**Kick-off: six-axis handling robot, 20 kg**

Our customer supplies builders of machine-tending cells, who bolt a robot arm into a cell of their own and load castings and turned parts with it. They want a six-axis industrial robot arm on a low stand, 500 a year. The controller cabinet exists and is not part of this job.

What it must do:
- Carry 20 kg, and hold 216 N at the tool face. The last three axes must hold 49, 49 and 23.5 N m.
- Reach at least 1,500 mm from the swivel axis to the wrist centre, through a full turn of the base.
- Move the three main axes at 150°/s, the next two at 300°/s and the last at 500°/s, over two shifts.
- Repeat within 0.1 mm.
- Halt the loaded arm on mechanical stops on the three main axes if control is lost at full speed (ISO 10218-1).

What it must fit:
- Tool face to ISO 9409-1-50-4-M6.
- Four M16 floor anchors on a 196 mm square. The robot's foot stands at least 80 mm above the floor, clear of spilt coolant.
- 200 V three-phase supply, and two 6 mm air lines at 0.49 MPa as far as the forearm.
- IP67 throughout.
- At most 280 kg with its stand and tool, for the cell builders' hoists.

Cells run far from us, so a worn cable must be changed on site without unbolting a link. Each arm also ships with a simple proving tool: a 12 mm marker pen and two pointers, their tips at least 90 mm off the flange axis, for checking taught paths.

Aim for $12,000 an arm in parts and assembly, with tooling repaid in the first year. We are a machining and sheet-metal shop. We can hob gears but cannot grind their teeth, and two fitters build each arm.

# The design

## What 20 kg at full stretch asks

I set axis 2 at 150 mm in front of the swivel axis, the lower arm at 760 mm, and the wrist centre 800 mm along and 140 mm above the elbow. Reach is 150 + 760 + √(800² + 140²) = 1,722 mm.

The tool face lies 1.67 m from axis 2, so 20 kg alone makes 20 × 9.81 × 1.67 = 328 N m there. With the links I estimate 943 N m, or 976 with 216 N at the flange. At the elbow the same sums give 362 and 380 N m. These are estimates until the first castings are weighed.

Repeatability chooses the gearing. At this reach, one arc minute of play moves the wrist by 0.5 mm. An ordinary planetary box is out; the joints get cycloidal and strain-wave reducers. Spur pairs are allowed only ahead of them, where the ratio divides their play.

## Where arm, cables and wrist motors go

| Choice | Taken | Alternative | Why it loses |
|---|---|---|---|
| Lower arm | one arm, overhung on the reducers' bearings | fork on both sides | motor 2 is 225 mm long behind its flange, so the fork's cheeks would stand over 300 mm apart |
| Cables past axes 2 and 3 | outside, in a 40 mm sleeve | through the joints | reducer 2's 38 mm bore holds its input gear, and a cable change would mean dismantling joints |
| Motors 5 and 6 | across the forearm, with belts | in the wrist | a 400 W motor is 133 mm long behind its flange; wrist centre to tool face is 100 mm |
| Large links | sand castings | die castings | a die at an assumed $150,000 adds $300 to each arm in the first year |
| Stop of axis 1 | swinging bar | fixed bar | a 24 mm bar and the 28 mm dog, 138 mm out, would take 22° from the full turn |

Pedestal and turret are cast iron, since their mass hardly loads the drives. The cast links beyond axis 2 are aluminium, which also keeps the total under the hoist limit.

## Six drives from three motor sizes

Gearing is taken at 80% efficiency, and at 65% where there is a strain-wave unit. The joint rating is the lesser of the motor's torque and the reducer's.

| Axis | Needed, N m | Motor through gearing, N m | Joint rating, N m | Speed and motor rpm |
|---|---|---|---|---|
| 1 | acceleration | 9.55 × 147 × 0.8 = 1,123 | 490 | 170°/s, 4,170 |
| 2 | 976 | 9.55 × 141 × 0.8 = 1,077 | 1,000 | 170°/s, 4,000 |
| 3 | 380 | 3.18 × 167 × 0.8 = 425 | 412 | 170°/s, 4,720 |
| 4 | 49 | 1.27 × 83.5 × 0.65 = 69 | 63 | 360°/s, 5,010 |
| 5 | 49 | 1.27 × 80 × 0.65 = 66 | 63 | 360°/s, 4,800 |
| 6 | 23.5 | 1.27 × 50 × 0.65 = 41 | 25 | 600°/s, 5,000 |

Axis 1 peaks at 1,225 N m. With an estimated 160 kg m² at full stretch it reaches 170°/s in 160 × 2.97 / 1,225 = 0.39 s.

Reducer 1 also carries the robot. Its bearings allow 1,764 N m of tilt in work and 3,528 for a moment. An emergency stop of axis 2 makes about 2,700. In normal work at full reach the controller holds that axis under 1,550 N m. With the arm upright, the same stop also pushes axis 2 sideways. By its estimated inertia and weight the arm acts as a mass 1.3 m above that axis, so the push is 2,500 / 1.3 = 1,900 N. Reducer 1, 0.26 m below the axis, then sees about 2,700 + 1,900 × 0.26 = 3,200 N m, which must be worked out again once the castings are weighed. In normal work that push turns 1,550 into 1,550 × (1 + 0.26 / 1.3) = 1,860 N m, over the 1,764. With the arm upright the controller's limit must therefore come down to about 1,300 N m, which leaves 200 for the weight. At the floor, 0.65 m below the axis, it is 2,700 + 1,900 × 0.65 = 3,900 N m. That pulls each of two floor anchors with 3,900 / (2 × 0.196) = 9.9 kN. When the arm swings over a corner of the stand, one anchor takes 3,900 / (0.196 × √2) = 14 kN. The installation sheet gives the cell builder that pull, or a crash's if it stays higher, to choose anchors and floor for it.

Axis 4 gets a separate crossed roller bearing, 80 × 120 × 16 mm. It allows 42.1 kN × 49.5 mm = 2,080 N m of tilt, against an estimated 700 at the elbow's peak.

In the wrist, one belt drives the strain-wave unit in one cheek. The other turns a shaft on the bend axis, then a mitre pair and the last reducer. Bending the wrist therefore turns axis 6's input as well, and the controller subtracts it.

## Stops that are spent in a crash

A rigid stop would pass a full-speed crash into castings and reducers. Axes 2 and 3 therefore meet polyurethane pads on mild-steel cups, which fold and are renewed.

The peak of axis 2 puts 2,500 / 0.112 = 22 kN on its cup. That makes 161 MPa in the 138 mm² wall and 230 MPa on the chamfered rim, under the steel's 235. With the arm's weight added, the rim beds in. In a crash the first fold takes about 50 kN. That puts 50 × 112 = 5,600 N m on reducer 1, over its 3,528, and 5,600 / (0.196 × √2) = 20 kN on one anchor. Even the 31 kN of the later folds makes 3,470 N m, so this cup must become softer and longer before release. Axis 3 has lighter cups, which spare its smaller reducer. At 36 mm long they would have little margin. At 44 mm they have 40 mm of wall to fold instead of 32, and take up 40 / 32 = 1.25 times the energy at the same force. About two thirds of the wall folds, 5 mm more than in the short cup, which lets the forearm swing 3 to 4° further in a crash. The elbow's travel therefore ends 4° sooner at each end.

On axis 1 a steel dog pushes the swinging bar against one of two 20 mm pins, 4° past the half turn. The bar bends in a full-speed crash.

## Three looms and a wet cell

The wiring is three looms, parted at plugs in the turret's junction box and in the elbow. The middle one crosses shoulder and elbow, wears most, and comes off with its two fitting plates. Cable through axis 1 twists 180° over 660 mm, or 273° a metre; through axis 4 it is 313°. Both use cable made for 360.

Sheet-steel covers over the cable openings lie on closed-cell sponge, with steel spacers that set its squeeze. Cast covers lie on flat rubber. Rubber inserts seal each cable at the fittings, and motor shafts have FKM seals.

## Pieces at 500 a year

| Pieces | Material | Process, and what it asks |
|---|---|---|
| Pedestal, turret | cast iron | sand-cast, milled; 1.2° draft, 3 mm stock on machined faces |
| Lower arm, elbow housing, neck, forearm, wrist, cast covers | aluminium A356 | the same, but the neck is turned at its ends |
| Stand | mild steel S235 | laser-cut plates and sawn 160 mm tube, welded, then faced |
| Lids, plates, saddles, harness cover | mild steel S235 | laser-cut, some bent |
| Harness brackets | structural steel S355 | laser-cut, bent |
| Seats, seal tubes, shafts, tool flange | steel C45 | turned; seal tracks hardened and plunge-ground |
| Spur gears | 42CrMo4 | hobbed in heat-treated bar and not quenched after, as we can't grind teeth |
| Roll hub, pulleys, fittings, proving tool | aluminium 6061-T6 | turned or laser-cut |
| Crush cups and caps | mild steel S235 | turned |
| Gaskets | NBR, sponge | die-cut |

Motors with brakes and encoders, reducers, bearings, belts, mitre gears and plugs are bought.

## Building it up from the floor

1. Weld and face the stand.
2. Join turret, reducer 1 and pedestal on the bench, then bolt them to the stand.
3. Add reducer 2, motor 2 and the lower arm, then the elbow with drives 3 and 4.
4. Add the neck, then the forearm with its wrist already built.
5. Draw in the looms, plug them, fill the grease and close the covers.

Spigots centre the main joints and pins clock them. Axes 1 to 3 are zeroed with a 10 mm pin, the others with a gauge.

## Against the brief

| Target | Verdict |
|---|---|
| 20 kg; 216 N at the tool face | to be tested by weighing the first castings: estimates without the harness give 976 of 1,000 N m and 380 of 412; with 20 kg centred 150 mm ahead of the face, where the wrist sees its 49 N m, 972 and 391 |
| 49, 49, 23.5 N m | met: 63, 63, 25 |
| Reach 1,500 mm, full turn | met: 1,722 mm, 360° |
| 150, 300, 500°/s | met: 170, 360, 600; two-shift heating to be tested, life of reducers and belts to be worked out |
| 0.1 mm repeatability | to be tested |
| Stops at full speed | not met yet: axis 2's cup overloads reducer 1 and must be changed; the rest to be tested; one of the elbow's cups is to be crushed first |
| ISO tool face, M16 anchors, 200 V | met: 63 mm spigot, four M6 on 50 mm; four 18 mm holes on a 196 mm square; 200 V motors |
| Foot 80 mm up | met: 100 mm |
| Two 6 mm air lines, 0.49 MPa | met: hoses for 0.49 MPa, unions for 1 MPa |
| IP67 | to be tested |
| 280 kg | met: 251 kg, plus about 5 kg of harness |
| Cable change on site | met by layout: looms part at plugs, and only covers, plates, clips and socket blocks come off |
| Tips of pen and pointers 90 mm off axis | met: pointers at 104 mm, the pen's tip at 212 mm; the pointers end in a 12 mm flat and still need a turned point |
| $12,000, tooling repaid | not costed: parts, assembly and patterns are to be priced before release; served by sand castings, unground gears, three motor sizes and two like strain-wave units |

Trade-offs I accept, and what is left to do:
- Lifting at full stretch and full speed takes 943 × 2.97 / 0.8 = 3.5 kW from a 3 kW motor, and 362 × 2.97 / 0.8 = 1.3 kW from the elbow's 1 kW motor, so it can only be brief. Whether a two-shift cycle keeps both motors within their rating must be calculated before release.
- The elbow works only from −66° to +181°, so that neither forearm nor harness reaches the lower arm. The harness has only about 7 mm to spare across the shoulder.
- The controller's limit that keeps wrist and tool off the turret must be set again for each tool. Until that is done and confirmed, the controller holds the arm to teaching speed. No arm is released before the existing cabinet can do so, which may take new software.
- One of the elbow's cups is to be crushed before release, to prove its force and fold.
- First castings of turret, forearm and rear cover are to be sectioned for voids.

design.py (build123d, millimetres) builds the pieces and their assembly, and ends with product, the parts list, where each made piece names the folder of its shop programs. Its other words: bodies: what moves as one, the first standing still; joins: how the copies of a body hold; joints: a tree, each at 0 in the pose drawn; stops: copies that meet at the end of a range; couples: gears, screws, belts and cables; followers: pushed along until they touch; cables: drawn only; order: each copy with the way it comes from, and how far; show: about six seconds of the product at work; stands: false if it is held, hung or bolted down; mounted: what a wall, door or bench holds; pushed: stays until it is moved on; yearly: how many are made in a year; spec: the ratings, loads, sizes and flows of such a product; drives: what moves each axis; tools: tool points with their payload. Part 1 of 5:

FILE: design.py
import functools
import math
from collections import namedtuple

from build123d import *


# ---------------------------------------------------------------- axes and pose
STAND_H = 100  # floor to the robot's foot
SHOULDER_X, SHOULDER_Z = -150, 550  # axis 2 on the turret
ARM_LENGTH = 760  # axis 2 to axis 3
ROLL_Z = 140  # axis 3 to axis 4
FOREARM_LENGTH = 800  # axis 3 to the wrist centre
FLANGE_X = -100  # wrist centre to the tool face
SWIVEL, LEAN, RAISE, BEND = -90, 36, 19.5, 24  # axes 1, 2, 3 and 5 as drawn, from their zeros

# Each link is drawn in its own frame: forward is -x, and the lower arm is on the -y side.
BASE = Pos(0, 0, STAND_H)
TURRET = BASE * Rot(0, 0, 90 + SWIVEL)
ARM = TURRET * Pos(SHOULDER_X, 0, SHOULDER_Z) * Rot(0, -LEAN, 0)
ELBOW = ARM * Pos(0, 0, ARM_LENGTH) * Rot(0, RAISE, 0)
FOREARM = ELBOW * Pos(-FOREARM_LENGTH, 0, ROLL_Z)
WRIST = FOREARM * Rot(0, BEND, 0)

# ---------------------------------------------------------------- shop sizes
DRAFT = 1.2  # degrees, on all sand castings
DRAFT_SLOPE = math.tan(math.radians(DRAFT))
STOCK = 3  # left on cast faces that are machined
LEAD = 0.6  # lead-in chamfer of seats and spigots
SLIP, WIDE_SLIP = 0.04, 0.15  # come off a spigot's diameter, the second where a large one enters a casting
GRIP, SEAL_GRIP = 0.01, 0.3  # interference of a bearing's ring, and of a shaft seal's rubber coat
SEAL_LEADS = {20: 1.2, 25: 1.3, 50: 1.8, 60: 2}  # shaft: what its lead-in takes off the radius
GASKET, SQUEEZED = 1, 0.85  # flat rubber, free and fitted
# The sheet covers lie on closed-cell sponge, free and fitted. It presses with 0.1 MPa, which bows them by a tenth of the squeeze at most,
# and each screw is tightened on a steel spacer that is pushed into the sponge
SPONGE, SPONGE_FITTED, SPACER_D, SPACER_HOLE = 3, 2, 8, 7.5
COVER_THREAD = 10.5  # depth of their M5 threads
FACE_CORD, RECESS_DEPTH, RECESS_WIDTH = 2, 1.5, 2.7  # an O-ring between two faces, and its room round a spigot; without a spigot it lies against the outer wall
SHIM = 0.5  # as drawn; picked from 0.2 to 0.8 at assembly
BACKLASH = 0.08  # of the module, half of it off each tooth
SHEET = 3  # lids, plates and discs
PITCH = {3: 0.5, 4: 0.7, 5: 0.8, 6: 1, 8: 1.25, 10: 1.5, 12: 1.75, 16: 2}
CLEAR = {3: 3.4, 4: 4.5, 5: 5.5, 6: 6.6, 8: 9, 10: 11, 12: 13.5, 16: 18}
PORT_D, PORT_PITCH = 9.728, 0.907  # Rc 1/8 grease port
UNION_D, UNION_PITCH = 12, 1  # thread of the air unions
DOWEL, FOOT_DOWEL = 8, 10  # they clock the links' joints, and stand one diameter deep on either side; the smaller are diamond pins, beside a close spigot
ZERO_PIN = 10  # at the zero of axis 1, 2 or 3, a pin of this size passes a hole in one link into a hole in the other
GAUGE_PIN, GAUGE_SPAN = 5, 35  # at the zero of axis 4, 5 or 6, a gauge with two such pins enters both links from below
X, Y, Z = Vector(1, 0, 0), Vector(0, 1, 0), Vector(0, 0, 1)
UP, DOWN = (Align.CENTER, Align.CENTER, Align.MIN), (Align.CENTER, Align.CENTER, Align.MAX)


# ---------------------------------------------------------------- sketches and blanks
def frame(at, out):
    """The plane through a point that looks out along an axis."""
    return Plane(at, x_dir=Y if abs(out.X) > 0.9 else X, z_dir=out)


def side(y):
    """A plane to sketch (x, z) on; it looks toward -y."""
    return Plane.XZ.offset(-y)


def rect(x0, x1, y0, y1, r=0):
    return [(x0, y0, r), (x1, y0, r), (x1, y1, r), (x0, y1, r)]


def polar(r, angle, about=(0, 0)):
    return about[0] + r * math.cos(math.radians(angle)), about[1] + r * math.sin(math.radians(angle))


def outline(corners):
    """A face through corners (x, y), or (x, y, radius) where they are rounded."""
    if sum(a[0] * b[1] - a[1] * b[0] for a, b in zip(corners, corners[1:] + corners[:1])) < 0:
        corners = corners[::-1]
    turns, edges = [], []
    for before, here, after in zip(corners[-1:] + corners[:-1], corners, corners[1:] + corners[:1]):
        p, r = Vector(*here[:2]), here[2] if len(here) > 2 else 0
        a, b = (Vector(*before[:2]) - p).normalized(), (Vector(*after[:2]) - p).normalized()
        half = math.radians(a.get_angle(b)) / 2
        turns.append((p + a * (r / math.tan(half)), p + (a + b).normalized() * (r / math.sin(half) - r), p + b * (r / math.tan(half))) if r else (p, None, p))
    for (start, middle, end), following in zip(turns, turns[1:] + turns[:1]):
        if middle is not None:
            edges.append(Edge.make_three_point_arc(start, middle, end))
        if (following[0] - end).length > 1e-5:
            edges.append(Edge.make_line(end, following[0]))
    return Face(Wire(edges))


def disc(d, at=(0, 0)):
    return Face(Wire.make_circle(d / 2, Plane((*at, 0))))


def annulus(bore, outside):
    return Face(disc(outside).outer_wire(), [disc(bore).outer_wire()])


def drafted(plane, face, up, down=0, edge=0, taper=DRAFT):
    """A sketch on a parting plane, drawn up and down from it with draft; edge rounds the far edges."""
    halves = []
    for height, flip in ((up, False), (down, True)):
        if height:
            half = Solid.extrude_taper(face, Z * height, taper)
            half = half.fillet(edge, half.faces().sort_by(Axis.Z)[-1].edges()) if edge else half
            halves.append(half.mirror(Plane.XY) if flip else half)
    return plane * (halves[0].fuse(halves[1]) if len(halves) > 1 else halves[0])


def prism(plane, face, height, edge=0):
    """A sketch drawn straight along its plane's normal; edge rounds both ends."""
    solid = Solid.extrude(face, Z * height)
    ends = solid.faces().sort_by(Axis.Z)
    return plane * (solid.fillet(edge, ends[0].edges() + ends[-1].edges()) if edge else solid)


def turned(profile, plane=Plane.XY):
    """A profile of (radius, height) turned about a plane's normal."""
    return plane * Solid.revolve(Plane.XZ * outline(profile), 360, Axis.Z)


def broken(profile, size=LEAD):
    """A turned profile, listed anticlockwise, with its square outer corners chamfered."""
    points = []
    for before, here, after in zip(profile[-1:] + profile[:-1], profile, profile[1:] + profile[:1]):
        p = Vector(*here)
        a, b = Vector(*before) - p, Vector(*after) - p
        if here[0] and abs(a.dot(b)) < 1e-6 and b.cross(a).Z > 0 and min(a.length, b.length) > 2 * size:
            points += [(round(q.X, 3), round(q.Y, 3)) for q in (p + a.normalized() * size, p + b.normalized() * size)]
        else:
            points.append(here)
    return points


def seal_lead(seal, r, end, way):
    """The 20 degree cone on a shaft's end that opens a seal's lip, DIN 3760: its small end and its large one. The shaft runs on along way."""
    step = SEAL_LEADS[seal.bore]
    return [(r - step, end), (r, round(end + way * step / math.tan(math.radians(20)), 1))]


def circle(centre, out, pcd, count, start=0):
    """Points on a bolt circle."""
    return [frame(centre, out).from_local_coords(polar(pcd / 2, start + k * 360 / count)) for k in range(count)]


def grid(xs, ys, zs):
    return [Vector(x, y, z) for x in xs for y in ys for z in zs]


# ---------------------------------------------------------------- machined features; "out" points away from the metal
class Facing(namedtuple("Facing", "at out size r high", defaults=(10, 8))):
    """A face that is milled flat, round or oblong; what stands up to high above it goes."""

    def solids(self):
        shape = outline(rect(-self.size[0] / 2, self.size[0] / 2, -self.size[1] / 2, self.size[1] / 2, self.r)) if isinstance(self.size, tuple) else disc(self.size)
        return [prism(frame(self.at, self.out), shape, self.high)]


class Bore(namedtuple("Bore", "at out d depth fit", defaults=(False,))):
    """A round seat; a fit is H7 and has a lead-in."""

    def solids(self):
        r = self.d / 2
        mouth = [(r, -LEAD), (r + LEAD, 0)] if self.fit else [(r, 0)]
        return [turned([(0, -self.depth), (r, -self.depth), *mouth, (0, 0)], frame(self.at, self.out))]


class Holes(namedtuple("Holes", "points out d depth kind sink pitch", defaults=("drill", None, None))):
    """A pattern of holes: "drill", "tap" or "ream" go through, "blind", "blind tap" and "blind ream" don't, a "seat" is bored and a "spot" drilled flat; sink is a counterbore (diameter, depth)."""

    @property
    def lead(self):
        return self.pitch or PITCH[self.d]

    @property
    def pilot(self):
        """Diameter and depth of the drill that goes first."""
        d = round((self.d - self.lead) * 20) / 20 if "tap" in self.kind else self.d - 0.2 * ("ream" in self.kind)
        return d, self.depth + (2 * self.lead if self.kind == "blind tap" else self.kind == "blind ream")

    def solids(self):
        r, (pilot, deep) = self.d / 2, self.pilot
        floor = [(0, -deep - pilot / 2 * math.tan(math.radians(20))), (pilot / 2, -deep), (pilot / 2, -self.depth)] if "blind" in self.kind else [(0, -self.depth)]
        mouth = [(r, -self.sink[1]), (self.sink[0] / 2, -self.sink[1]), (self.sink[0] / 2, 0)] if self.sink else [(r, 0)]
        return [turned(list(dict.fromkeys([*floor, (r, -self.depth), *mouth, (0, 0)])), frame(p, self.out)) for p in self.points]

    def heads(self, link, above=0):
        """Where screws stand in these holes, their heads so far above the face."""
        return [link * frame(Vector(p) + self.out * above, self.out).location for p in self.points]

    def cleared(self, thickness, above=0, sink=None):
        """The clearance holes for these screws in a piece that lies on the face."""
        return Holes([Vector(p) + self.out * (above + thickness) for p in self.points], self.out, CLEAR[self.d], thickness, sink=sink)


def machine(*features):
    if features:
        add([solid for feature in features for solid in feature.solids()], mode=Mode.SUBTRACT)


def ports(points, out, depth):
    return Holes(points, out, PORT_D, depth, "tap", pitch=PORT_PITCH)


def dowelled(points, out, d=DOWEL):
    return Holes(points, out, d, d + 1, "blind ream")


def gauged(at, out=-Z):
    return Holes([at], out, GAUGE_PIN, 6, "blind ream")


def through(points, d, thickness, kind="drill", pitch=None):
    """Holes in a flat piece that lies on z = 0."""
    return Holes([Vector(p[0], p[1], thickness) for p in points], Z, d, thickness, kind, pitch=pitch)


def ring_of(pcd, count, start=0):
    return [polar(pcd / 2, start + k * 360 / count) for k in range(count)]


Plate = namedtuple("Plate", "face thickness holes")  # cut flat, on z = 0
Gasket = namedtuple("Gasket", "edge opening screws hole thickness", defaults=(CLEAR[5], GASKET))  # edge and opening: corners, or a diameter
Strip = namedtuple("Strip", "path thickness radii width holes")  # bent about y; path: the corners (x, z) of its underside


def flat_piece(plate):
    with BuildPart() as piece:
        extrude(plate.face, plate.thickness, dir=Z)
        machine(*plate.holes)
    return piece.part


def sponge(edge, opening, screws):
    return Gasket(edge, opening, screws, SPACER_HOLE, SPONGE)


def gasket_piece(gasket):
    edge, opening = (outline(shape) if isinstance(shape, list) else disc(shape) for shape in (gasket.edge, gasket.opening))
    with BuildPart() as piece:
        extrude(edge, gasket.thickness, dir=Z)
        extrude(opening, gasket.thickness, dir=Z, mode=Mode.SUBTRACT)
        machine(through(gasket.screws, gasket.hole, gasket.thickness))
    return piece.part


def bent_piece(strip):
    points = [Vector(*p) for p in strip.path]
    ways = [(b - a).normalized() for a, b in zip(points, points[1:])]
    ups = [Vector(-w.Y, w.X) for w in ways]
    under, over = [], []
    for p, a, b, r in zip(points, ups[:1] + ups, ups + ups[-1:], [0, *strip.radii, 0]):
        q, rises = p + (a + b) * (strip.thickness / (1 + a.dot(b))), a.cross(b).Z > 0
        under.append((p.X, p.Y, r and r + strip.thickness * rises))
        over.append((q.X, q.Y, r and r + strip.thickness * (not rises)))
    with BuildPart() as piece:
        extrude(Plane.XZ * outline(under + over[::-1]), strip.width / 2, both=True)
        machine(*strip.holes)
    return piece.part


def turned_piece(profile, *features):
    with BuildPart() as piece:
        revolve(Plane.XZ * outline(profile), Axis.Z)
        machine(*features)
    return piece.part


def spur_teeth(module, teeth):
    """The outline of an involute wheel of 20 degrees, with a tooth on +x."""
    pitch_r, pressure = module * teeth / 2, math.radians(20)
    base, root, tip = pitch_r * math.cos(pressure), pitch_r - 1.25 * module, pitch_r + module

    def half(r):
        a = math.acos(min(base / r, 1))
        return math.degrees((math.pi * module - BACKLASH * module) / (4 * pitch_r) + math.tan(pressure) - pressure - math.tan(a) + a)

    edges, radii = [], (root, pitch_r, tip)
    for k in range(teeth):
        at = k * 360 / teeth
        edges += [Edge.make_three_point_arc(*[polar(r, at - half(r)) for r in radii]), Edge.make_line(polar(tip, at - half(tip)), polar(tip, at + half(tip))),
                  Edge.make_three_point_arc(*[polar(r, at + half(r)) for r in radii[::-1]]), Edge.make_line(polar(root, at + half(root)), polar(root, at + 360 / teeth - half(root)))]
    return Face(Wire(edges))


def keyway(servo, bottom, top):
    """The slot for a motor's key, DIN 6885, along +x."""
    extrude(Pos(0, 0, bottom) * outline(rect(0, servo.shaft / 2 + servo.proud + 0.3, -servo.key / 2, servo.key / 2)), top - bottom, dir=Z, mode=Mode.SUBTRACT)


# ================================================================ bought units
# AC servo motors: the flange's face is z = 0 and the shaft points up; brake and encoder follow the stator; sockets look along +x.
# Each is ordered with an oil seal in its pilot, which keeps the gear room's grease from the brake
Servo = namedtuple("Servo", "flange plate body pilot pcd screw shaft reach collar key proud end stator brake cap cap_d socket signal seal")
Bearing = namedtuple("Bearing", "bore outside width")  # or a shaft seal
LARGE = Servo(130, 12, 120, 110, 145, 8, 24, 40, 6, 8, 3, 8, 135, 45, 45, 88, 110, 14, Bearing(30, 47, 7))
MEDIUM = Servo(100, 10, 96, 95, 115, 6, 19, 40, 5, 6, 2.5, 6, 85, 32, 28, 70, 55, 14, Bearing(25, 40, 7))
SMALL = Servo(60, 7, 60, 50, 70, 4, 14, 30, 5, 5, 2, 5, 75, 32, 26, 54, 55, 8, Bearing(20, 35, 7))
PILOT_H, SOCKET_H, POWER_SOCKET, SIGNAL_SOCKET = 3, 6, 36, 12
PLUG_GRIP = 0.03
FLAT_PLUG = (24, 24, 12)  # the power plug of the medium and small motors: length, width, height


def octagon(across, corner):
    a, b = across / 2, corner / math.sqrt(2) - across / 2
    return [(x, y, 2) for x, y in ((a, -b), (a, b), (b, a), (-b, a), (-a, b), (-a, -b), (-b, -a), (b, -a))]


def power_socket(servo):
    return Plane((servo.body / 2 + SOCKET_H, 0, -servo.socket), x_dir=-Z, z_dir=X).location


def signal_socket(servo):
    return Plane((servo.cap_d / 2 + SOCKET_H, 0, -servo.stator - servo.brake - servo.signal), x_dir=-Z, z_dir=X).location


def socket(place, d):
    with Locations(place):
        Cylinder(d / 2, SOCKET_H + 2, align=DOWN)
        Cylinder(d / 2 - 2 - PLUG_GRIP / 2, SOCKET_H - 1, align=DOWN, mode=Mode.SUBTRACT)


def flat_outline(inset=0):
    a, b = FLAT_PLUG[0] / 2 - inset, FLAT_PLUG[1] / 2 - inset
    return outline(rect(-a, a, -b, b, 3.5 - inset))


def flat_socket(place):
    extrude(place * flat_outline(), -SOCKET_H - 2)
    extrude(place * flat_outline(2 + PLUG_GRIP / 2), 1 - SOCKET_H, mode=Mode.SUBTRACT)


def make_motor_stator(s):
    with BuildPart() as stator:
        extrude(outline(octagon(s.flange, s.pcd + 2.6 * s.screw)), -s.plate)
        extrude(outline(octagon(s.body, s.pcd - 2 * s.screw)), -s.stator)
        add(turned([(0, 0), (s.pilot / 2 - SLIP / 2, 0), (s.pilot / 2 - SLIP / 2, PILOT_H - LEAD), (s.pilot / 2 - LEAD, PILOT_H), (0, PILOT_H)]))
        socket(power_socket(s), POWER_SOCKET) if s is LARGE else flat_socket(power_socket(s))
        journal, bore = s.seal.bore / 2 + 0.03, s.body / 4 + 0.5
        add(turned([(0, -s.stator), (journal, -s.stator), (journal, 14 - s.stator), (bore, 14 - s.stator), (bore, -16), (journal, -16), (journal, PILOT_H), (0, PILOT_H)]), mode=Mode.SUBTRACT)
        machine(Holes(circle((0, 0, 0), Z, s.pcd, 4, 45), Z, CLEAR[s.screw], s.plate), Bore((0, 0, PILOT_H), Z, s.seal.outside, s.seal.width))
    return stator.part


def make_motor_brake(s):
    top, r, hub = -s.stator, s.body / 2 - 4, s.shaft / 2 + 3.5
    return turned_piece([(hub, top - s.brake), (r, top - s.brake, 3), (r, top), (r - 5, top), (r - 5, top - 8), (hub, top - 8)])


def make_motor_encoder(s):
    top, r = -s.stator - s.brake, s.cap_d / 2
    with BuildPart() as cap:
        revolve(Plane.XZ * outline([(0, top - s.cap), (r - 1, top - s.cap, 5), (r, top), (r - 4, top), (r - 4, top - 12), (0, top - 12)]), Axis.Z)
        socket(signal_socket(s), SIGNAL_SOCKET)
    return cap.part


def end_thread(s):
    return Holes([(0, 0, s.reach)], Z, s.end, 2.5 * s.end)


def make_motor_rotor(s):
    r, journal, drum, tail = s.shaft / 2 - 0.01, s.seal.bore / 2, s.body / 4, -s.stator - s.brake
    with BuildPart() as rotor:  # shaft, magnet drum, brake disc and encoder disc
        revolve(Plane.XZ * outline([(0, tail - 8), (s.cap_d / 2 - 7, tail - 8), (s.cap_d / 2 - 7, tail - 6), (journal, tail - 6), (journal, -s.stator - 6), (s.body / 2 - 11, -s.stator - 6),
                                    (s.body / 2 - 11, -s.stator - 2), (journal, -s.stator - 2), (journal, 14.1 - s.stator), (drum, 14.1 - s.stator), (drum, -16.1), (journal, -16.1),
                                    (journal, s.collar), (r, s.collar), (r, s.reach - LEAD), (r - LEAD, s.reach), (0, s.reach)]), Axis.Z)
        extrude(Plane.YZ.offset(r - 2) * outline(rect(-s.key / 2 + 0.01, s.key / 2 - 0.01, s.collar + 3, s.reach - 2, s.key / 2 - 0.01)), s.proud + 2, dir=X)
        machine(end_thread(s))
    return rotor.part


def make_plug(d):
    """A keyed angle plug; its lead leaves along +x."""
    with BuildPart() as plug:
        add(turned([(0, 1.2 - SOCKET_H), (d / 2 - 2.5, 1.2 - SOCKET_H), (d / 2 - 2, 1.7 - SOCKET_H), (d / 2 - 2, 0), (d / 2, 0), (d / 2, d, 2), (0, d)]))
        add(turned([(0, 0), (0.42 * d, 0), (0.42 * d, d, 1), (0, d)], frame((0, 0, d / 2 + 0.2), X)))
    return plug.part


def make_flat_plug():
    """A keyed flat plug, six contacts 6 apart; its hood is set in quarter turns, and its lead leaves along +x."""
    length, _, high = FLAT_PLUG
    with BuildPart() as plug:
        extrude(flat_outline(), high)
        fillet(plug.faces().sort_by(Axis.Z)[-1].edges(), 1.5)
        extrude(flat_outline(2), 1.2 - SOCKET_H)
        add(turned([(0, 0), (5.5, 0), (5.5, length / 2 + 4, 1), (0, length / 2 + 4)], frame((0, 0, high / 2), X)))
    return plug.part


# The looms part at two latching plugs each, one for motors and brakes and one for encoders. The second is wider and thinner, so neither enters
# the other's way, and a cut corner keys each. The wrist's pair, the thick one first, need 19 of the roll tube's 21 with the cables beside them
Way = namedtuple("Way", "width height at")  # a plug's section, and its place in the block's face
Block = namedtuple("Block", "face size ways lug screws")  # its lug lies on z = 0
LOOM_BLOCK = Block(Plane((0, -17, 6)), (58, 23), (Way(24, 18, (-14.5, 0)), Way(26, 8, (13.5, 0))), rect(-22, 22, -7, 5, 2), [(-14, 0), (14, 0)])
WRIST_BLOCK = Block(Plane((-5.5, -18.5, 16.5), x_dir=Y, z_dir=X), (22, 28), (Way(14, 12, (0, -5)), Way(17, 7, (0, 7.5))), rect(-25, 10.5, -10.5, 6, 2), [(-5.5, 0), (5.5, 0)])
BLOCK_DEPTH, BLOCK_LUG_T, PLUG_LENGTH, PLUG_IN, PLUG_KEY = 24, 6, 20, 10, 2


def plug_section(way, less=0):
    a, b = (way.width - less) / 2, (way.height - less) / 2
    return outline([(-a, -b, 1.5), (a, -b, 1.5), (a, b, 1.5), (PLUG_KEY - a, b), (-a, b - PLUG_KEY)])


def make_loom_socket(block):
    a, b = block.size[0] / 2, block.size[1] / 2
    with BuildPart() as sockets:
        extrude(block.face * outline(rect(-a, a, -b, b, 2)), -BLOCK_DEPTH)
        extrude(outline(block.lug), BLOCK_LUG_T)
        extrude([block.face * Pos(*way.at) * plug_section(way, PLUG_GRIP) for way in block.ways], -PLUG_IN, mode=Mode.SUBTRACT)
        machine(through(block.screws, CLEAR[4], BLOCK_LUG_T))
    return sockets.part


def make_loom_plug(way):
    with BuildPart() as plug:
        extrude(plug_section(way), PLUG_LENGTH)
        chamfer(plug.faces().sort_by(Axis.Z)[0].edges(), 0.5)
    return plug.part


# Two-stage cycloidal reducers: the flange seats on z = 0, the output looks up.
Cycloid = namedtuple("Cycloid", "flange thick body back out_d out_z pcd screw out_pcd out_count out_screw bore")
SWIVEL_RV = Cycloid(206, 18, 174, 28, 150, 34, 190, 8, 120, 9, 10, 98)
SHOULDER_RV = Cycloid(189, 20, 160, 30, 148, 43, 175, 8, 112, 12, 12, 38)
ELBOW_RV = Cycloid(159, 18, 133, 22, 120, 43, 147, 6, 92, 12, 8, 32)
CASE_SCREWS, CASE_FRONT, CORD, GROOVE_Z = 16, 28, 3, -8
SLEEVE_Z, SLEEVE_BORE, SLEEVE_SPIGOT, SLEEVE_PCD = -38, 63, 70, 84  # the hollow input of axis 1
SHAFT_Z, SHAFT_SPIGOT, SHAFT_PCD = -23, 12, 23  # the flanged input of axis 3
INPUT_SEAT = 24  # the input gear's end screw bears here


def output_threads(rv):
    return Holes(circle((0, 0, rv.out_z), Z, rv.out_pcd, rv.out_count), Z, rv.out_screw, 20)


def output_dowel(rv, centre, out):
    """Between the first two screws of a carrier's face that looks along out."""
    return circle(centre, out, rv.out_pcd, 1, 180 / rv.out_count)


def make_cycloid_case(rv):
    r, mouth, race = rv.body / 2 - WIDE_SLIP / 2, rv.out_d / 2 + 0.05, rv.out_d / 2 + 2.05
    return turned_piece([(mouth, -rv.back), (r - 1, -rv.back), (r, 1 - rv.back), (r, GROOVE_Z - 2), (r - 0.8 * CORD, GROOVE_Z - 2), (r - 0.8 * CORD, GROOVE_Z + 2), (r, GROOVE_Z + 2), (r, 0),
                         (rv.flange / 2, 0), (rv.flange / 2, rv.thick - 1), (rv.flange / 2 - 1, rv.thick), (r, rv.thick), (r, CASE_FRONT), (mouth, CASE_FRONT), (mouth, 18), (race, 18), (race, -4), (mouth, -4)],
                        Holes(circle((0, 0, rv.thick), Z, rv.pcd, CASE_SCREWS, 180 / CASE_SCREWS), Z, CLEAR[rv.screw], rv.thick))


def make_cycloid_carrier(rv):
    r, bore = rv.out_d / 2 - SLIP / 2, rv.bore / 2 + 0.05
    return turned_piece([(bore, 1 - rv.back), (r, 1 - rv.back), (r, -3.95), (r + 2, -3.95), (r + 2, 17.95), (r, 17.95), (r, rv.out_z - LEAD), (r - LEAD, rv.out_z), (bore, rv.out_z),
                         (bore, 10.1), (bore + 2, 10.1), (bore + 2, -0.1), (bore, -0.1)], output_threads(rv), dowelled(output_dowel(rv, (0, 0, rv.out_z), Z), Z))


def make_input_gear(rv, servo, motor_z):
    """The reducer's input gear, keyed on the shaft of a motor whose flange lies at motor_z."""
    r, bottom, floor = rv.bore / 2, motor_z + servo.collar, motor_z + servo.reach + 0.5
    hole, sink = CLEAR[servo.end] / 2, servo.end * 0.9
    with BuildPart() as gear:
        revolve(Plane.XZ * outline([(servo.shaft / 2, bottom), (r, bottom), (r, 0), (r + 2, 0), (r + 2, 10), (r, 10), (r, INPUT_SEAT + 10), (sink, INPUT_SEAT + 10), (sink, INPUT_SEAT),
                                    (hole, INPUT_SEAT), (hole, floor), (servo.shaft / 2, floor)]), Axis.Z)
        keyway(servo, bottom, floor)
    return gear.part


def shaft_threads():
    return Holes(circle((0, 0, SHAFT_Z), -Z, SHAFT_PCD, 4), -Z, 4, 10)


def make_input_shaft():
    r, spigot = ELBOW_RV.bore / 2, SHAFT_SPIGOT / 2 - SLIP / 2
    return turned_piece([(0, SHAFT_Z - 4), (spigot - LEAD, SHAFT_Z - 4), (spigot, SHAFT_Z - 4 + LEAD), (spigot, SHAFT_Z), (r, SHAFT_Z), (r, 0), (r + 2, 0), (r + 2, 10), (r, 10), (r, 26), (0, 26)], shaft_threads())


def sleeve_threads():
    return Holes(circle((0, 0, SLEEVE_Z), -Z, SLEEVE_PCD, 6), -Z, 6, 14)


def make_input_sleeve():
    r, bore, spigot = SWIVEL_RV.bore / 2, SLEEVE_BORE / 2, SLEEVE_SPIGOT / 2 - SLIP / 2
    return turned_piece([(bore, SLEEVE_Z - 4), (spigot - LEAD, SLEEVE_Z - 4), (spigot, SLEEVE_Z - 4 + LEAD), (spigot, SLEEVE_Z), (r, SLEEVE_Z), (r, 0), (r + 2, 0), (r + 2, 10), (r, 10), (r, 26), (bore, 26)], sleeve_threads())


# Hollow strain wave units on their own crossed roller bearings: the flange's back is z = 0, the output looks up.
Wave = namedtuple("Wave", "flange thick pcd screw body depth out_z input_z bore shaft out_d out_pcd out_count in_d in_pcd")
WAVE_25 = Wave(115, 9, 102, 4, 90, 27.5, 21, -33.5, 29, 35, 76, 57, 12, 42, 35.5)
WAVE_20 = Wave(95, 8, 84, 3, 74, 25.5, 19, -31.5, 21, 26, 62, 46, 8, 34, 27.5)
WAVE_PROUD = 3  # the output stands out of the housing as a pilot


def wave_flange_points(w, z=0):
    return circle((0, 0, z), Z, w.pcd, 12, 15)


def wave_output_threads(w):
    return Holes(circle((0, 0, w.out_z), Z, w.out_pcd, w.out_count, 180 / w.out_count), Z, 4, 7)


def wave_input_threads(w):
    return Holes(circle((0, 0, w.input_z), -Z, w.in_pcd, 6), -Z, 3, 5.5)


def make_wave_housing(w):
    r, top, mouth, bore = w.body / 2 - SLIP / 2, w.out_z - WAVE_PROUD, w.out_d / 2 + 0.05, w.shaft / 2 + 0.05
    with BuildPart() as housing:
        revolve(Plane.XZ * outline(broken([(bore, -w.depth), (r, -w.depth), (r, 0), (w.flange / 2, 0), (w.flange / 2, w.thick), (r, w.thick), (r, top), (mouth, top), (mouth, 2), (bore, 2)])), Axis.Z)
        machine(Holes(wave_flange_points(w, w.thick), Z, CLEAR[w.screw], w.thick))
    return housing.part


def make_wave_output(w):
    return turned_piece(broken([(w.shaft / 2 + 0.45, 2.1), (w.out_d / 2 - SLIP / 2, 2.1), (w.out_d / 2 - SLIP / 2, w.out_z), (w.shaft / 2 + 0.45, w.out_z)]), wave_output_threads(w))


def make_wave_input(w):
    return turned_piece([(w.bore / 2, w.input_z), (w.in_d / 2 - SLIP / 2, w.input_z), (w.in_d / 2 - SLIP / 2, -w.depth - 0.1), (w.shaft / 2, -w.depth - 0.1), (w.shaft / 2, w.out_z - 1), (w.bore / 2, w.out_z - 1)], wave_input_threads(w))


# Mitre gears: the cone's apex is the origin, the hub looks up.
MITRE_MODULE, MITRE_TEETH, MITRE_BACK, MITRE_BORE, MITRE_HUB, MITRE_PIN_Z, MITRE_PIN = 1.5, 24, 30.5, 10, 20, 25.5, 3


def make_mitre_gear():
    r, m, slant, inner = MITRE_MODULE * MITRE_TEETH / 2, MITRE_MODULE, math.sqrt(0.5), 0.7
    flank = [(-1.25, 0.42), (-0.6, 0.6), (0, 0.83), (0.6, 1.08), (1.3, 1.42)]  # height over the pitch cone and half the gap's width, in modules
    gap = [Vector(r + h * m * slant, s * w * m, r - h * m * slant) for s, run in ((1, flank), (-1, flank[::-1])) for h, w in run]
    tip, heel = (r + m * slant, r - m * slant), (r - 2.2 * m * slant, r + 2.2 * m * slant)
    with BuildPart() as gear:
        revolve(Plane.XZ * outline([(MITRE_BORE / 2, inner * heel[1]), (inner * heel[0], inner * heel[1]), (inner * tip[0], inner * tip[1]), tip, heel, (MITRE_HUB / 2, heel[1]),
                                    (MITRE_HUB / 2, MITRE_BACK), (MITRE_BORE / 2, MITRE_BACK)]), Axis.Z)
        with PolarLocations(0, MITRE_TEETH):
            add(Solid.make_loft([Wire.make_polygon([p * k for p in gap]) for k in (inner - 0.05, 1.05)], ruled=True), mode=Mode.SUBTRACT)
        machine(Holes([(MITRE_HUB / 2, 0, MITRE_PIN_Z)], X, MITRE_PIN, MITRE_HUB))
    return gear.part


# HTD 5M belts, round two equal pulleys: one about the origin, the other on +x.
BELT_PITCH, BELT_WIDTH, PULLEY_TEETH, BELT_BACK, BELT_LAND = 5, 9, 32, 1.17, 0.57
BELT_TOOTH = [(-1.5, 0), (-1.35, 0.97), (-0.6, 1.9), (0.6, 1.9), (1.35, 0.97), (1.5, 0)]  # along the belt, below the land
PULLEY_R = PULLEY_TEETH * BELT_PITCH / (2 * math.pi)


def make_belt(centres):
    wrap = math.pi * PULLEY_R

    def point(s, h):
        second, s = divmod(s, centres + wrap)
        x, y = (s, PULLEY_R + h) if s < centres else polar(PULLEY_R + h, 90 - 180 * (s - centres) / wrap, (centres, 0))
        return (centres - x, -y) if second else (x, y)

    teeth = round(2 * (centres + wrap) / BELT_PITCH)
    back = PULLEY_R + BELT_BACK
    inside = Wire.make_polygon([point((k + 0.5) * BELT_PITCH + u, -BELT_LAND - h) for k in range(teeth) for u, h in BELT_TOOTH])
    with BuildPart() as belt:
        extrude(Face(outline(rect(-back, centres + back, -back, back, back)).outer_wire(), [inside]), BELT_WIDTH / 2, both=True)
    return belt.part


# Standard parts.
CAP_HEAD = {3: (5.5, 2.5), 4: (7, 3), 5: (8.5, 4), 6: (10, 5), 8: (13, 6), 10: (16, 8), 12: (18, 10), 16: (24, 14)}  # ISO 4762: diameter, key
BUTTON_HEAD = {3: (5.7, 1.65, 2), 4: (7.6, 2.2, 2.5), 5: (9.5, 2.75, 3), 6: (10.5, 3.3, 4), 8: (14, 4.4, 5), 10: (17.5, 5.5, 6)}  # ISO 7380: diameter, height, key
SHAFT_BEARING, CHEEK_BEARING = Bearing(15, 32, 9), Bearing(50, 65, 7)  # 6002 and 6810
ROLL_BEARING_D = 80  # bore
ROLL_BEARING_OD = 120  # outer diameter
ROLL_BEARING_B = 16  # width
ROLL_BEARING_PITCH = 99.0  # rollers' circle
ROLL_BEARING_ROLLER = 6.1  # roller diameter, about
ROLL_BEARING_SEAM = 120  # diameter at which the split shows
ROLL_BEARING = Bearing(ROLL_BEARING_D, ROLL_BEARING_OD, ROLL_BEARING_B)  # crossed rollers
SWIVEL_SEAL, ROLL_SEAL, CHEEK_SEAL, SHAFT_SEAL = Bearing(60, 80, 8), Bearing(25, 35, 7), Bearing(50, 72, 8), Bearing(20, 28, 7)
CLIP_WALL, CLIP_WIDTH, CLIP_FOOT = 2.8, 15, 2.2  # rubber-lined P-clips
TURRET_CLIP, ARM_CLIP, WRIST_CLIP = 25, 22, 18
EDGE_COLLAR, END_BUSH_ON = 3, 7


def hex_socket(top, key, depth):
    extrude(Pos(0, 0, top) * outline([polar(key / math.sqrt(3), 60 * k) for k in range(6)]), depth, dir=-Z, mode=Mode.SUBTRACT)


@functools.cache
def make_screw(standard, d, length):
    tip = min(0.12 * d, 0.6)
    if standard == "ISO4762":
        (across, key), high = CAP_HEAD[d], d
        head = [(across / 2, 0.9 * d), (0.45 * across, d)]
    else:
        across, high, key = BUTTON_HEAD[d]
        head = [(across / 2, 0.15 * high), (0.44 * across, 0.45 * high), (0.62 * key, high)]
    with BuildPart() as screw:
        revolve(Plane.XZ * outline([(0, -length), (d / 2 - tip, -length), (d / 2, tip - length), (d / 2, 0), (across / 2, 0), *head, (0, high)]), Axis.Z)
        hex_socket(high, key, 0.55 * high)
    return screw.part


def make_grub(d, length, key):
    """A set screw or a grease plug, below z = 0."""
    with BuildPart() as grub:
        revolve(Plane.XZ * outline(broken([(0, -length), (d / 2, -length), (d / 2, 0), (0, 0)], 0.5)), Axis.Z)
        hex_socket(0, key, 0.45 * length)
    return grub.part


def make_nut(d, across, high):
    with BuildPart() as nut:
        extrude(outline([polar(across / math.sqrt(3), 60 * k) for k in range(6)]), high)
        Hole(d / 2)
    return nut.part


def make_ring(bore, outside, high):
    return turned_piece(rect(bore / 2, outside / 2, 0, high))


def make_pin(d, length):
    return turned_piece(broken([(0, 0), (d / 2, 0), (d / 2, length), (0, length)], d / 10))


SPRING_PIN_WALL, SPRING_PIN_SLOT = 0.6, 0.36  # ISO 8752, 3 mm, as fitted; free it is 3.3 to 3.5 across


def make_spring_pin(d, length):
    """Its slot looks along y, in the line of its load."""
    r, bore, tip = d / 2, d / 2 - SPRING_PIN_WALL, (d - SPRING_PIN_WALL) / 2
    with BuildPart() as pin:
        revolve(Plane.XZ * outline([(bore, 0), (tip, 0), (r, LEAD), (r, length - LEAD), (tip, length), (bore, length)]), Axis.Z)
        extrude(outline(rect(-SPRING_PIN_SLOT / 2, SPRING_PIN_SLOT / 2, 0, d)), length, dir=Z, mode=Mode.SUBTRACT)
    return pin.part


def make_diamond_pin(d):
    """Its lower half is the shank, p6; its upper half, g6, is relieved to two lands, which look along x."""
    land, lead, shank, head = d / 5, d / 10, d / 2 + 0.01, d / 2 - 0.005
    with BuildPart() as pin:
        add(turned([(0, 0), (shank - lead, 0), (shank, lead), (shank, d), (head, d), (head, 2 * d - lead), (head - lead, 2 * d), (0, 2 * d)]))
        relief = [(d / 2, land / 2), (d / 2, d), (-d / 2, d), (-d / 2, land / 2), (0, d / 2 - 1)]
        extrude([Pos(0, 0, d) * Rot(0, 0, turn) * outline(relief) for turn in (0, 180)], d, dir=Z, mode=Mode.SUBTRACT)
    return pin.part


def make_o_ring(rv):
    with BuildPart() as ring:
        Torus(rv.body / 2 - WIDE_SLIP / 2 - 0.3 * CORD, CORD / 2)
    return ring.part


def make_face_ring(bore):
    """An O-ring, as it lies in a recess below z = 0."""
    with BuildPart() as ring:
        with Locations((0, 0, -RECESS_DEPTH / 2)):
            Torus((bore + FACE_CORD) / 2, FACE_CORD / 2)
    return ring.part


def make_inner_ring(b):
    return make_ring(b.bore, b.bore + 0.32 * (b.outside - b.bore), b.width)


def make_outer_ring(b):
    """With the balls and their shields."""
    inner, lip = b.bore / 2 + 0.16 * (b.outside - b.bore) + 0.05, b.outside / 2 - 0.16 * (b.outside - b.bore)
    return turned_piece([(inner, 0.3), (lip, 0.3), (lip, 0), (b.outside / 2, 0), (b.outside / 2, b.width), (lip, b.width), (lip, b.width - 0.3), (inner, b.width - 0.3)])


def make_roll_bearing_outer_ring():
    p, h, c = ROLL_BEARING_PITCH / 2, ROLL_BEARING_ROLLER * 0.707, ROLL_BEARING_B / 2
    with BuildPart() as ring:
        with BuildSketch(Plane.XZ):
            with BuildLine():  # the V is the rollers' track
                Polyline((p + 0.25, 0), (ROLL_BEARING_OD / 2, 0), (ROLL_BEARING_OD / 2, ROLL_BEARING_B), (p + 0.25, ROLL_BEARING_B), (p + 0.25, c + h), (p + 0.25 + h, c), (p + 0.25, c - h), close=True)
            make_face()
        revolve(axis=Axis.Z)
        chamfer(ring.edges().filter_by(GeomType.CIRCLE).group_by(SortBy.RADIUS)[-1], ROLL_BEARING_B * 0.05)
        with BuildSketch(Plane.XZ):
            with Locations((ROLL_BEARING_SEAM / 2, c)):
                Rectangle(0.8, ROLL_BEARING_B * 0.04)
        revolve(axis=Axis.Z, mode=Mode.SUBTRACT)
    return ring.part


def make_roll_bearing_inner_ring():
    p, h, c = ROLL_BEARING_PITCH / 2, ROLL_BEARING_ROLLER * 0.707, ROLL_BEARING_B / 2
    with BuildPart() as ring:
        with BuildSketch(Plane.XZ):
            with BuildLine():
                Polyline((ROLL_BEARING_D / 2, 0), (p - 0.25, 0), (p - 0.25, c - h), (p, c - h), (p + h, c), (p, c + h), (p - 0.25, c + h), (p - 0.25, ROLL_BEARING_B), (ROLL_BEARING_D / 2, ROLL_BEARING_B), close=True)
            make_face()
        revolve(axis=Axis.Z)
        chamfer(ring.edges().filter_by(GeomType.CIRCLE).group_by(SortBy.RADIUS)[0], ROLL_BEARING_B * 0.05)
        with BuildSketch(Plane.XZ):
            with Locations((ROLL_BEARING_SEAM / 2, c)):
                Rectangle(0.8, ROLL_BEARING_B * 0.04)
        revolve(axis=Axis.Z, mode=Mode.SUBTRACT)
    return ring.part


def make_lip_seal(seal):
    """Its open side, toward what it keeps back, looks up."""
    section = [(0.2, 0), (0.93, 0), (1, 0.1), (1, 1), (0.74, 1), (0.72, 0.28), (0.36, 0.28), (0.4, 0.95), (0.2, 0.95), (0, 0.72), (0.18, 0.28)]
    return turned_piece([(seal.bore / 2 + a * (seal.outside + SEAL_GRIP - seal.bore) / 2, b * seal.width) for a, b in section])


def clip_centre(d):
    """The bundle's centre in a P-clip whose screw stands on the origin; the bundle runs along y."""
    return Vector(d / 2 + 7.5, 0, d / 2 + CLIP_WALL)


def make_p_clip(d):
    x, _, z = clip_centre(d)
    with BuildPart() as clip:
        extrude(Plane.XZ * outline([(-7.5, 0), (x + z, 0, z), (x + z, 2 * z, z), (x - z, 2 * z, z), (x - z, z - 1), (x - z / 2, CLIP_FOOT), (-7.5, CLIP_FOOT)]), CLIP_WIDTH / 2, both=True)
        extrude(Plane.XZ * disc(d, (x, z)), CLIP_WIDTH / 2, both=True, mode=Mode.SUBTRACT)
        machine(through([(0, 0)], CLEAR[5], CLIP_FOOT))
    return clip.part


def make_edge_bush(bore, wall):
    """It lines the mouth of a tube, which ends at z = 0"""
    r, inner = bore / 2 + 0.02, bore / 2 - wall
    return turned_piece([(inner, -10), (r - 0.4, -10), (r, -9), (r, 0), (r + 1.6, 0), (r + 1.6, EDGE_COLLAR, 0.5), (inner, EDGE_COLLAR, wall + 1)])


def make_end_bush(bore, outside):
    """It is pushed over the end of a tube, at z = 0, and rounds its mouth without narrowing it"""
    r = outside / 2 - 0.05
    return turned_piece([(r + 0.4, -END_BUSH_ON), (r + 1.8, -END_BUSH_ON), (r + 1.8, EDGE_COLLAR, 0.5), (bore / 2, EDGE_COLLAR, 2.5), (bore / 2, 0), (r, 0), (r, 0.8 - END_BUSH_ON)])


UNION_OUT, UNION_IN, UNION_THREAD, UNION_HOLE, UNION_HEX, HOSE_D = 16, 22, 15, 12.5, (14, 4), 6


def make_air_union():
    with BuildPart() as union:
        revolve(Plane.XZ * outline([(2, 2 - UNION_IN + 8), (HOSE_D / 2 + 0.1, 2 - UNION_IN + 8), (HOSE_D / 2 + 0.1, -UNION_IN), (5, -UNION_IN), (5, -UNION_THREAD - 1), (UNION_D / 2, -UNION_THREAD), (UNION_D / 2, UNION_OUT - 3), (4, UNION_OUT - 3),
                                    (4, UNION_OUT - 1.5), (5.5, UNION_OUT - 1.5), (5.5, UNION_OUT), (HOSE_D / 2 + 0.1, UNION_OUT), (HOSE_D / 2 + 0.1, 5), (2, 5)]), Axis.Z)
        add(make_nut(UNION_D - 1, *UNION_HEX))
    return union.part


TERMINAL_T, TERMINAL_REACH = 0.8, 11.3


def make_ring_terminal():
    """For M5; its wire leaves along +x."""
    with BuildPart() as terminal:
        extrude(annulus(5.3, 9.5), TERMINAL_T, dir=Z)
        extrude(outline(rect(4, 7.1, -1.7, 1.7)), TERMINAL_T, dir=Z)
        add(turned(rect(1.2, 2, 6.5, TERMINAL_REACH), frame((0, 0, 2), X)))
    return terminal.part


# ================================================================ stand and pedestal
PARTING_Z = 4
FOOT_HALF, FOOT_H, FOOT_BOLT = 143, 21, 118
STAND_HALF, STAND_SHEET, POST, POST_WALL = 165, 20, 160, 10
STAND_PLATE_T = STAND_SHEET - 2  # the top is faced and reamed in one set-up, once the stand is welded
STAND_FOOT_HALF, ANCHOR = 120, 98  # four M16 floor anchors; an emergency stop over a corner pulls one with 14 kN
POST_H = STAND_H - STAND_SHEET - STAND_PLATE_T
DRUM_R, DRUM_TOP, DRUM_WALL, DRUM_MOUTH = 127.5, 240, 12, 190
PAD_FACE, PAD_HALF, PAD_TOP, PAD_Z, PAD_BLEND = 144, 64, 183, 94, 6  # the three pads with their covers
WINDOW = rect(-40, 40, -64, 64, 10)
COVER_SCREWS = [(x, z) for x in (-50, 50) for z in (-74, 0, 74)]
BOX_HALF, BOX_BACK, BOX_TOP, PANEL_Z = 84, 318, 282, 130  # the connector box
BOX_SIDE = [(60, -20), (BOX_BACK + STOCK, -20), (BOX_BACK + STOCK, 256), (286, 256, 8), (274, BOX_TOP + STOCK, 6), (203, BOX_TOP + STOCK, 6), (200, 222, 8), (60, 222)]
BOX_ROOM = [(60, 16), (304, 16, 6), (304, 232, 6), (215, 232, 6), (212, 210, 12), (60, 210)]
PANEL_WINDOW = rect(-61, 61, -100, 100, 12)
PANEL_SCREWS = [(x, z) for x in (-70, 70) for z in (-110, -37, 37, 110)]
SEAT_D, SEAT_TOP, SEAT_PCD, SEAT_FLOOR = 244, 256, 226, 238
# The swinging stop halts axis 1 at 184 degrees. It bears the drive's 9 kN with a third of its strength; at full speed and reach (700 J)
# it bends 24 mm at 30 kN, before dog, pins or pivot give, and is then renewed
STOP_PIVOT, STOP_T, STOP_HALF, STOP_EYE, STOP_REACH, STOP_SWING, STOP_PIN_BACK, STOP_PIN_D = (0, 262), 15, 12, 36, 154, 17, 40, 20

STOP_PIN_X = (STOP_HALF + STOP_PIN_D / 2) / math.cos(math.radians(STOP_SWING)) + STOP_PIN_BACK * math.tan(math.radians(STOP_SWING))
PIVOT_D, PIVOT_LENGTH, PIVOT_SUNK, PIVOT_THREAD, PIVOT_THREAD_LENGTH, STOP_PIN_LENGTH = 16, 30, 14, 12, 18, 50
BOND_GAP = 0.025  # the stop pins are set in retaining compound
FOOT_RING = 210  # bore of the O-ring that closes the core's opening against the stand
EARTH, EARTH_BOSS = Plane((42, 292, 44), x_dir=Z, z_dir=Y), rect(30, 76, 10, 51, 5)  # behind the connector panel

PAD_WAYS = (-Y, -X, X)
PADS = [Plane(way * PAD_FACE + Z * PAD_Z, x_dir=Z.cross(way), z_dir=way) for way in PAD_WAYS]
PANEL = Plane((0, BOX_BACK, PANEL_Z), x_dir=-X, z_dir=Y)


def tapped(plane, points, d, depth, kind="blind tap"):
    return Holes([plane.from_local_coords(p) for p in points], plane.z_dir, d, depth, kind)


FOOT_POINTS = grid((-FOOT_BOLT, FOOT_BOLT), (-FOOT_BOLT, FOOT_BOLT), (0,))
FOOT_HOLES = Holes(FOOT_POINTS, -Z, CLEAR[16], FOOT_H + 3)
FOOT_DOWELS = [Vector(s * 124, -s * 84, 0) for s in (-1, 1)]  # a round dowel, and a diamond pin that leaves their distance free by 0.1
SWIVEL_ZERO = 150  # the seat's dowel stands here, and the zeroing pin of axis 1 enters the same hole from above
SEAT_DOWEL = circle((0, 0, DRUM_TOP), Z, SEAT_PCD, 1, SWIVEL_ZERO)
SEAT_THREADS = Holes(circle((0, 0, DRUM_TOP), Z, SEAT_PCD, 12, 15), Z, 8, 17, "blind tap")
COVER_THREADS = [tapped(pad, COVER_SCREWS, 5, COVER_THREAD) for pad in PADS]
PANEL_THREADS = tapped(PANEL, PANEL_SCREWS, 5, COVER_THREAD)
STOP_PIN_HOLES = Holes(grid((-STOP_PIN_X, STOP_PIN_X), (STOP_PIVOT[1] - STOP_PIN_BACK,), (BOX_TOP,)), Z, STOP_PIN_D, STOP_PIN_LENGTH - STOP_T, "blind ream")
EARTH_THREAD = tapped(EARTH, [(0, 0)], 5, 11)
PEDESTAL_CUTS = [
    Facing((0, 0, 0), -Z, (2 * FOOT_HALF + 6, 2 * FOOT_HALF + 6), high=STOCK + 0.5), Bore((0, 0, 0), -Z, FOOT_RING + 2 * FACE_CORD, RECESS_DEPTH), FOOT_HOLES, dowelled(FOOT_DOWELS, -Z, FOOT_DOWEL),
    Facing((0, 0, DRUM_TOP), Z, 2 * DRUM_R - 2), Bore((0, 0, DRUM_TOP), Z, DRUM_MOUTH + 2 * RECESS_WIDTH, RECESS_DEPTH), Bore((0, 0, DRUM_TOP - RECESS_DEPTH), Z, DRUM_MOUTH, 8.5, fit=True),
    SEAT_THREADS, dowelled(SEAT_DOWEL, Z, FOOT_DOWEL),
    *[Facing(p + Z * FOOT_H, Z, 33) for p in FOOT_POINTS],
    Facing((0, 238, BOX_TOP), Z, (2 * BOX_HALF + 6, 88)), STOP_PIN_HOLES, Holes([(*STOP_PIVOT, BOX_TOP)], Z, PIVOT_THREAD, 36, "blind tap", (PIVOT_D, PIVOT_SUNK)),
    *[Facing(pad.origin, pad.z_dir, (2 * PAD_HALF + 12, 2 * PAD_Z + 6)) for pad in PADS], *COVER_THREADS,
    Facing(PANEL.origin, Y, (2 * BOX_HALF + 10, 266), high=10), PANEL_THREADS, Facing(EARTH.origin, Y, 22, high=STOCK + 1), EARTH_THREAD]


@functools.cache
def pedestal_outside():
    parting, slope = Plane.XY.offset(PARTING_Z), math.tan(math.radians(DRAFT))
    top = DRUM_TOP + STOCK
    box = drafted(parting, outline(rect(-BOX_HALF, BOX_HALF, 40, BOX_BACK + 8, 9)), 300) & prism(Plane.YZ.offset(-100), outline(BOX_SIDE), 200)
    with BuildPart() as casting:
        add(Rot(0, 0, 90) * drafted(parting, disc(2 * (DRUM_R + slope * (FOOT_H - PARTING_Z))), top - PARTING_Z))
        for pad in PADS:
            add(drafted(Plane(parting.origin, x_dir=pad.z_dir, z_dir=Z), outline(rect(60, PAD_FACE + 5.8, -PAD_HALF, PAD_HALF, 7)), PAD_TOP - PARTING_Z, edge=3))
        drum = casting.faces().sort_by(SortBy.AREA)[-1]
        fillet([edge for edge in drum.edges() if edge.geom_type != GeomType.LINE and FOOT_H < edge.center().Z < PAD_TOP + 1], PAD_BLEND)
        add(drafted(parting, outline(rect(-FOOT_HALF, FOOT_HALF, -FOOT_HALF, FOOT_HALF, 26)), FOOT_H + 2 - PARTING_Z, edge=4))
        add(drafted(parting, outline(rect(-FOOT_HALF, FOOT_HALF, -FOOT_HALF, FOOT_HALF, 26)), 0, PARTING_Z + STOCK))
        add(turned([(0, 10), (DRUM_R + 12, 10), (DRUM_R + 12, FOOT_H + 1.5), (DRUM_R - 0.5, FOOT_H + 2.5, 8), (DRUM_R - 1.5, FOOT_H + 14), (0, FOOT_H + 14)]))
        add(box)
    return casting.part


@functools.cache
def pedestal_room():
    inner, mouth = DRUM_R - DRUM_WALL, DRUM_MOUTH / 2 - 4
    with BuildPart() as room:
        add(turned([(0, -STOCK), (100, -STOCK), (100, 16), (inner, 20, 8), (inner - 4, 212, 8), (mouth, 218), (mouth, DRUM_TOP + STOCK), (0, DRUM_TOP + STOCK)]))
        add(prism(Plane.YZ.offset(14 - BOX_HALF), outline(BOX_ROOM), 2 * BOX_HALF - 28))
        for pad in PADS:
            add(prism(pad.offset(-50), outline(WINDOW), 58))
        add(prism(PANEL.offset(-20), outline(PANEL_WINDOW), 29))
        add(prism(side(EARTH.origin.Y + STOCK), outline(EARTH_BOSS), 22), mode=Mode.SUBTRACT)
    return room.part


def make_pedestal():
    with BuildPart() as pedestal:
        add(pedestal_outside())
        add(pedestal_room(), mode=Mode.SUBTRACT)
        machine(*PEDESTAL_CUTS)
    return pedestal.part


STAND_PLATE = Plate(outline(rect(-STAND_HALF, STAND_HALF, -STAND_HALF, STAND_HALF, 4)), STAND_PLATE_T,
                    [through([(p.X, p.Y) for p in FOOT_POINTS], 16, STAND_PLATE_T, "tap"), dowelled([p + Z * STAND_PLATE_T for p in FOOT_DOWELS], Z, FOOT_DOWEL)])
STAND_FOOT = Plate(outline(rect(-STAND_FOOT_HALF, STAND_FOOT_HALF, -STAND_FOOT_HALF, STAND_FOOT_HALF, 4)), STAND_SHEET,
                   [through([(x, y) for x in (-ANCHOR, ANCHOR) for y in (-ANCHOR, ANCHOR)], CLEAR[16], STAND_SHEET)])


def make_stand_plate():
    return flat_piece(STAND_PLATE)


def make_stand_foot():
    return flat_piece(STAND_FOOT)


def make_stand_post():
    with BuildPart() as post:
        with BuildSketch():
            RectangleRounded(POST, POST, 2 * POST_WALL)
            RectangleRounded(POST - 2 * POST_WALL, POST - 2 * POST_WALL, POST_WALL, mode=Mode.SUBTRACT)
        extrude(amount=POST_H)
    return post.part


def lid(corners, screws, *holes):
    return Plate(outline(corners), SHEET, [through(screws, CLEAR[5], SHEET), *holes])


COVER_EDGE, PANEL_EDGE = rect(-59, 59, -84, 84, 5), rect(-78, 78, -121, 121, 5)
BOARD_SIZE, BOARD_T, BOARD_AT = (66, 56), 1.6, (0, 28)  # the backup cells' junction board
BOARD_HOLES = [(x, y) for x in (-28, 28) for y in (-23, 23)]
PACK_AT, PACK_SCREWS = (0, -38), [(-21, 0), (21, 0)]  # two screws through the cover hold the pack
PACK_CASE, PACK_H, PACK_SEAL = rect(-28, 28, -17, 17, 4), 25, (4, 8, 1)
PACK_THREADS, PACK_POINTS = Holes([(*p, 0) for p in PACK_SCREWS], -Z, 4, 7.5), [(PACK_AT[0] + x, PACK_AT[1] + y) for x, y in PACK_SCREWS]
STANDOFF_POINTS = [(BOARD_AT[0] + x, BOARD_AT[1] + y) for x, y in BOARD_HOLES]
STANDOFF_D, STANDOFF_LENGTH, STANDOFF_THREAD = 5, 6, 4
PANEL_T = 5
INLET_ZS, INLET_CUTOUT, INLET_SCREWS, INLET_H = (55, -15), (86, 35), (103, 32), 28  # industrial connectors, size 16 B
INLET_POINTS = [(x * INLET_SCREWS[0] / 2, y * INLET_SCREWS[1] / 2) for x in (-1, 1) for y in (-1, 1)]
INLET_EDGE = rect(-INLET_SCREWS[0] / 2 - 5, INLET_SCREWS[0] / 2 + 5, -INLET_SCREWS[1] / 2 - 5.5, INLET_SCREWS[1] / 2 + 5.5, 4)
INLET_OPENING = rect(-INLET_CUTOUT[0] / 2, INLET_CUTOUT[0] / 2, -INLET_CUTOUT[1] / 2, INLET_CUTOUT[1] / 2, 3)
PANEL_UNIONS = [(-20, -72), (20, -72)]
PEDESTAL_COVER, BATTERY_COVER = lid(COVER_EDGE, COVER_SCREWS), lid(COVER_EDGE, COVER_SCREWS, through(PACK_POINTS, CLEAR[4], SHEET))
COVER_GASKET, PANEL_GASKET, INLET_GASKET = sponge(COVER_EDGE, WINDOW, COVER_SCREWS), sponge(PANEL_EDGE, PANEL_WINDOW, PANEL_SCREWS), Gasket(INLET_EDGE, INLET_OPENING, INLET_POINTS, CLEAR[4])
INLET_THREADS = through([(x, y + z) for z in INLET_ZS for x, y in INLET_POINTS], 4, PANEL_T, "tap")
CONNECTOR_PANEL = Plate(Face(outline(PANEL_EDGE).outer_wire(), [(Pos(0, z) * outline(INLET_OPENING)).outer_wire() for z in INLET_ZS]),
                        PANEL_T, [through(PANEL_SCREWS, CLEAR[5], PANEL_T), INLET_THREADS, through(PANEL_UNIONS, UNION_HOLE, PANEL_T)])
# A stay inside the panel carries a clip for each of the two bundles that axis 1 twists
BRACKET_T, STAY_AT, STAY_LENGTH, STAY_CLIP_Z, STAY_CLIP_Y = 4, (0, -36), 132, 120, 36
STAY_THREADS = Holes(grid((0,), (-STAY_CLIP_Y, STAY_CLIP_Y), (STAY_CLIP_Z,)), X, 5, BRACKET_T, "tap")
CABLE_STAY = Strip([(-24, 0), (0, 0), (0, STAY_LENGTH)], BRACKET_T, [BRACKET_T], 90, [STAY_THREADS])
BOARD = Plate(outline(rect(-BOARD_SIZE[0] / 2, BOARD_SIZE[0] / 2, -BOARD_SIZE[1] / 2, BOARD_SIZE[1] / 2, 2)), BOARD_T, [through(BOARD_HOLES, 3.2, BOARD_T)])


def make_pedestal_cover():
    return flat_piece(PEDESTAL_COVER)


def make_battery_cover():
    return flat_piece(BATTERY_COVER)


def make_cover_gasket():
    return gasket_piece(COVER_GASKET)


def make_connector_panel():
    return flat_piece(CONNECTOR_PANEL)


def make_cable_stay():
    return bent_piece(CABLE_STAY)


def make_panel_gasket():
    return gasket_piece(PANEL_GASKET)


def make_inlet_gasket():
    return gasket_piece(INLET_GASKET)


def make_battery_board():
    return flat_piece(BOARD)


def make_standoff():
    """A tapped bush, stud-welded to the inside of the battery cover."""
    floor = STANDOFF_LENGTH - STANDOFF_THREAD
    return turned_piece([(0, 0), (STANDOFF_D / 2, 0), (STANDOFF_D / 2, STANDOFF_LENGTH), (1.5, STANDOFF_LENGTH), (1.5, floor), (0, floor)])


def make_battery_pack():
    with BuildPart() as pack:  # two lithium cells in a closed case with two blind bushes in its back, a pair of leads and a keyed plug
        add(drafted(Plane.XY, outline(PACK_CASE), PACK_H, edge=2))
        machine(PACK_THREADS)
    return pack.part


def make_inlet(rows, columns):
    w, h = INLET_CUTOUT
    with BuildPart() as inlet:
        extrude(outline(INLET_EDGE), 4)
        extrude(outline(rect(-w / 2 - 3, w / 2 + 3, -h / 2 - 3, h / 2 + 3, 5)), INLET_H)
        extrude(outline(rect(1 - w / 2, w / 2 - 1, 1 - h / 2, h / 2 - 1, 3)), -12)
        extrude(Pos(0, 0, INLET_H) * outline([(-w / 2, -h / 2, 2), (w / 2, -h / 2, 2), (w / 2, h / 2, 2), (6 - w / 2, h / 2), (-w / 2, h / 2 - 6)]), -16, mode=Mode.SUBTRACT)  # one corner is the key
        with Locations((0, 0, INLET_H - 16)):
            with GridLocations((w - 14) / columns, (h - 6) / rows, columns, rows):
                Box(2, 2, 10, align=UP)
        machine(through(INLET_POINTS, CLEAR[4], 4))
    return inlet.part


STOP_EDGE = [(x * s, y, r) for s in (1, -1) for x, y, r in ((STOP_HALF, -STOP_REACH, 6), (STOP_HALF, -26, 20), (STOP_EYE / 2, -10, 18), (STOP_EYE / 2, STOP_EYE / 2, STOP_EYE / 2))[::s]]
SWING_STOP = Plate(outline(STOP_EDGE), STOP_T, [through([(0, 0)], PIVOT_D, STOP_T, "ream")])


def make_swing_stop():
    return flat_piece(SWING_STOP)


def make_stop_pivot():
    r, tip = PIVOT_D / 2 - SLIP / 2, -PIVOT_LENGTH - PIVOT_THREAD_LENGTH
    with BuildPart() as screw:
        revolve(Plane.XZ * outline([(0, tip), (PIVOT_THREAD / 2, tip), (PIVOT_THREAD / 2, -PIVOT_LENGTH), (r, -PIVOT_LENGTH), (r, 0), (12, 0), (12, 11, 1), (0, 11)]), Axis.Z)
        hex_socket(11, 8, 6)
    return screw.part


# ================================================================ axis 1 and turret
SWIVEL_SEAT_Z = 298  # the reducer's flange bears on the turret here
SWIVEL_UNIT = Pos(0, 0, SWIVEL_SEAT_Z) * Rot(180, 0, 0)
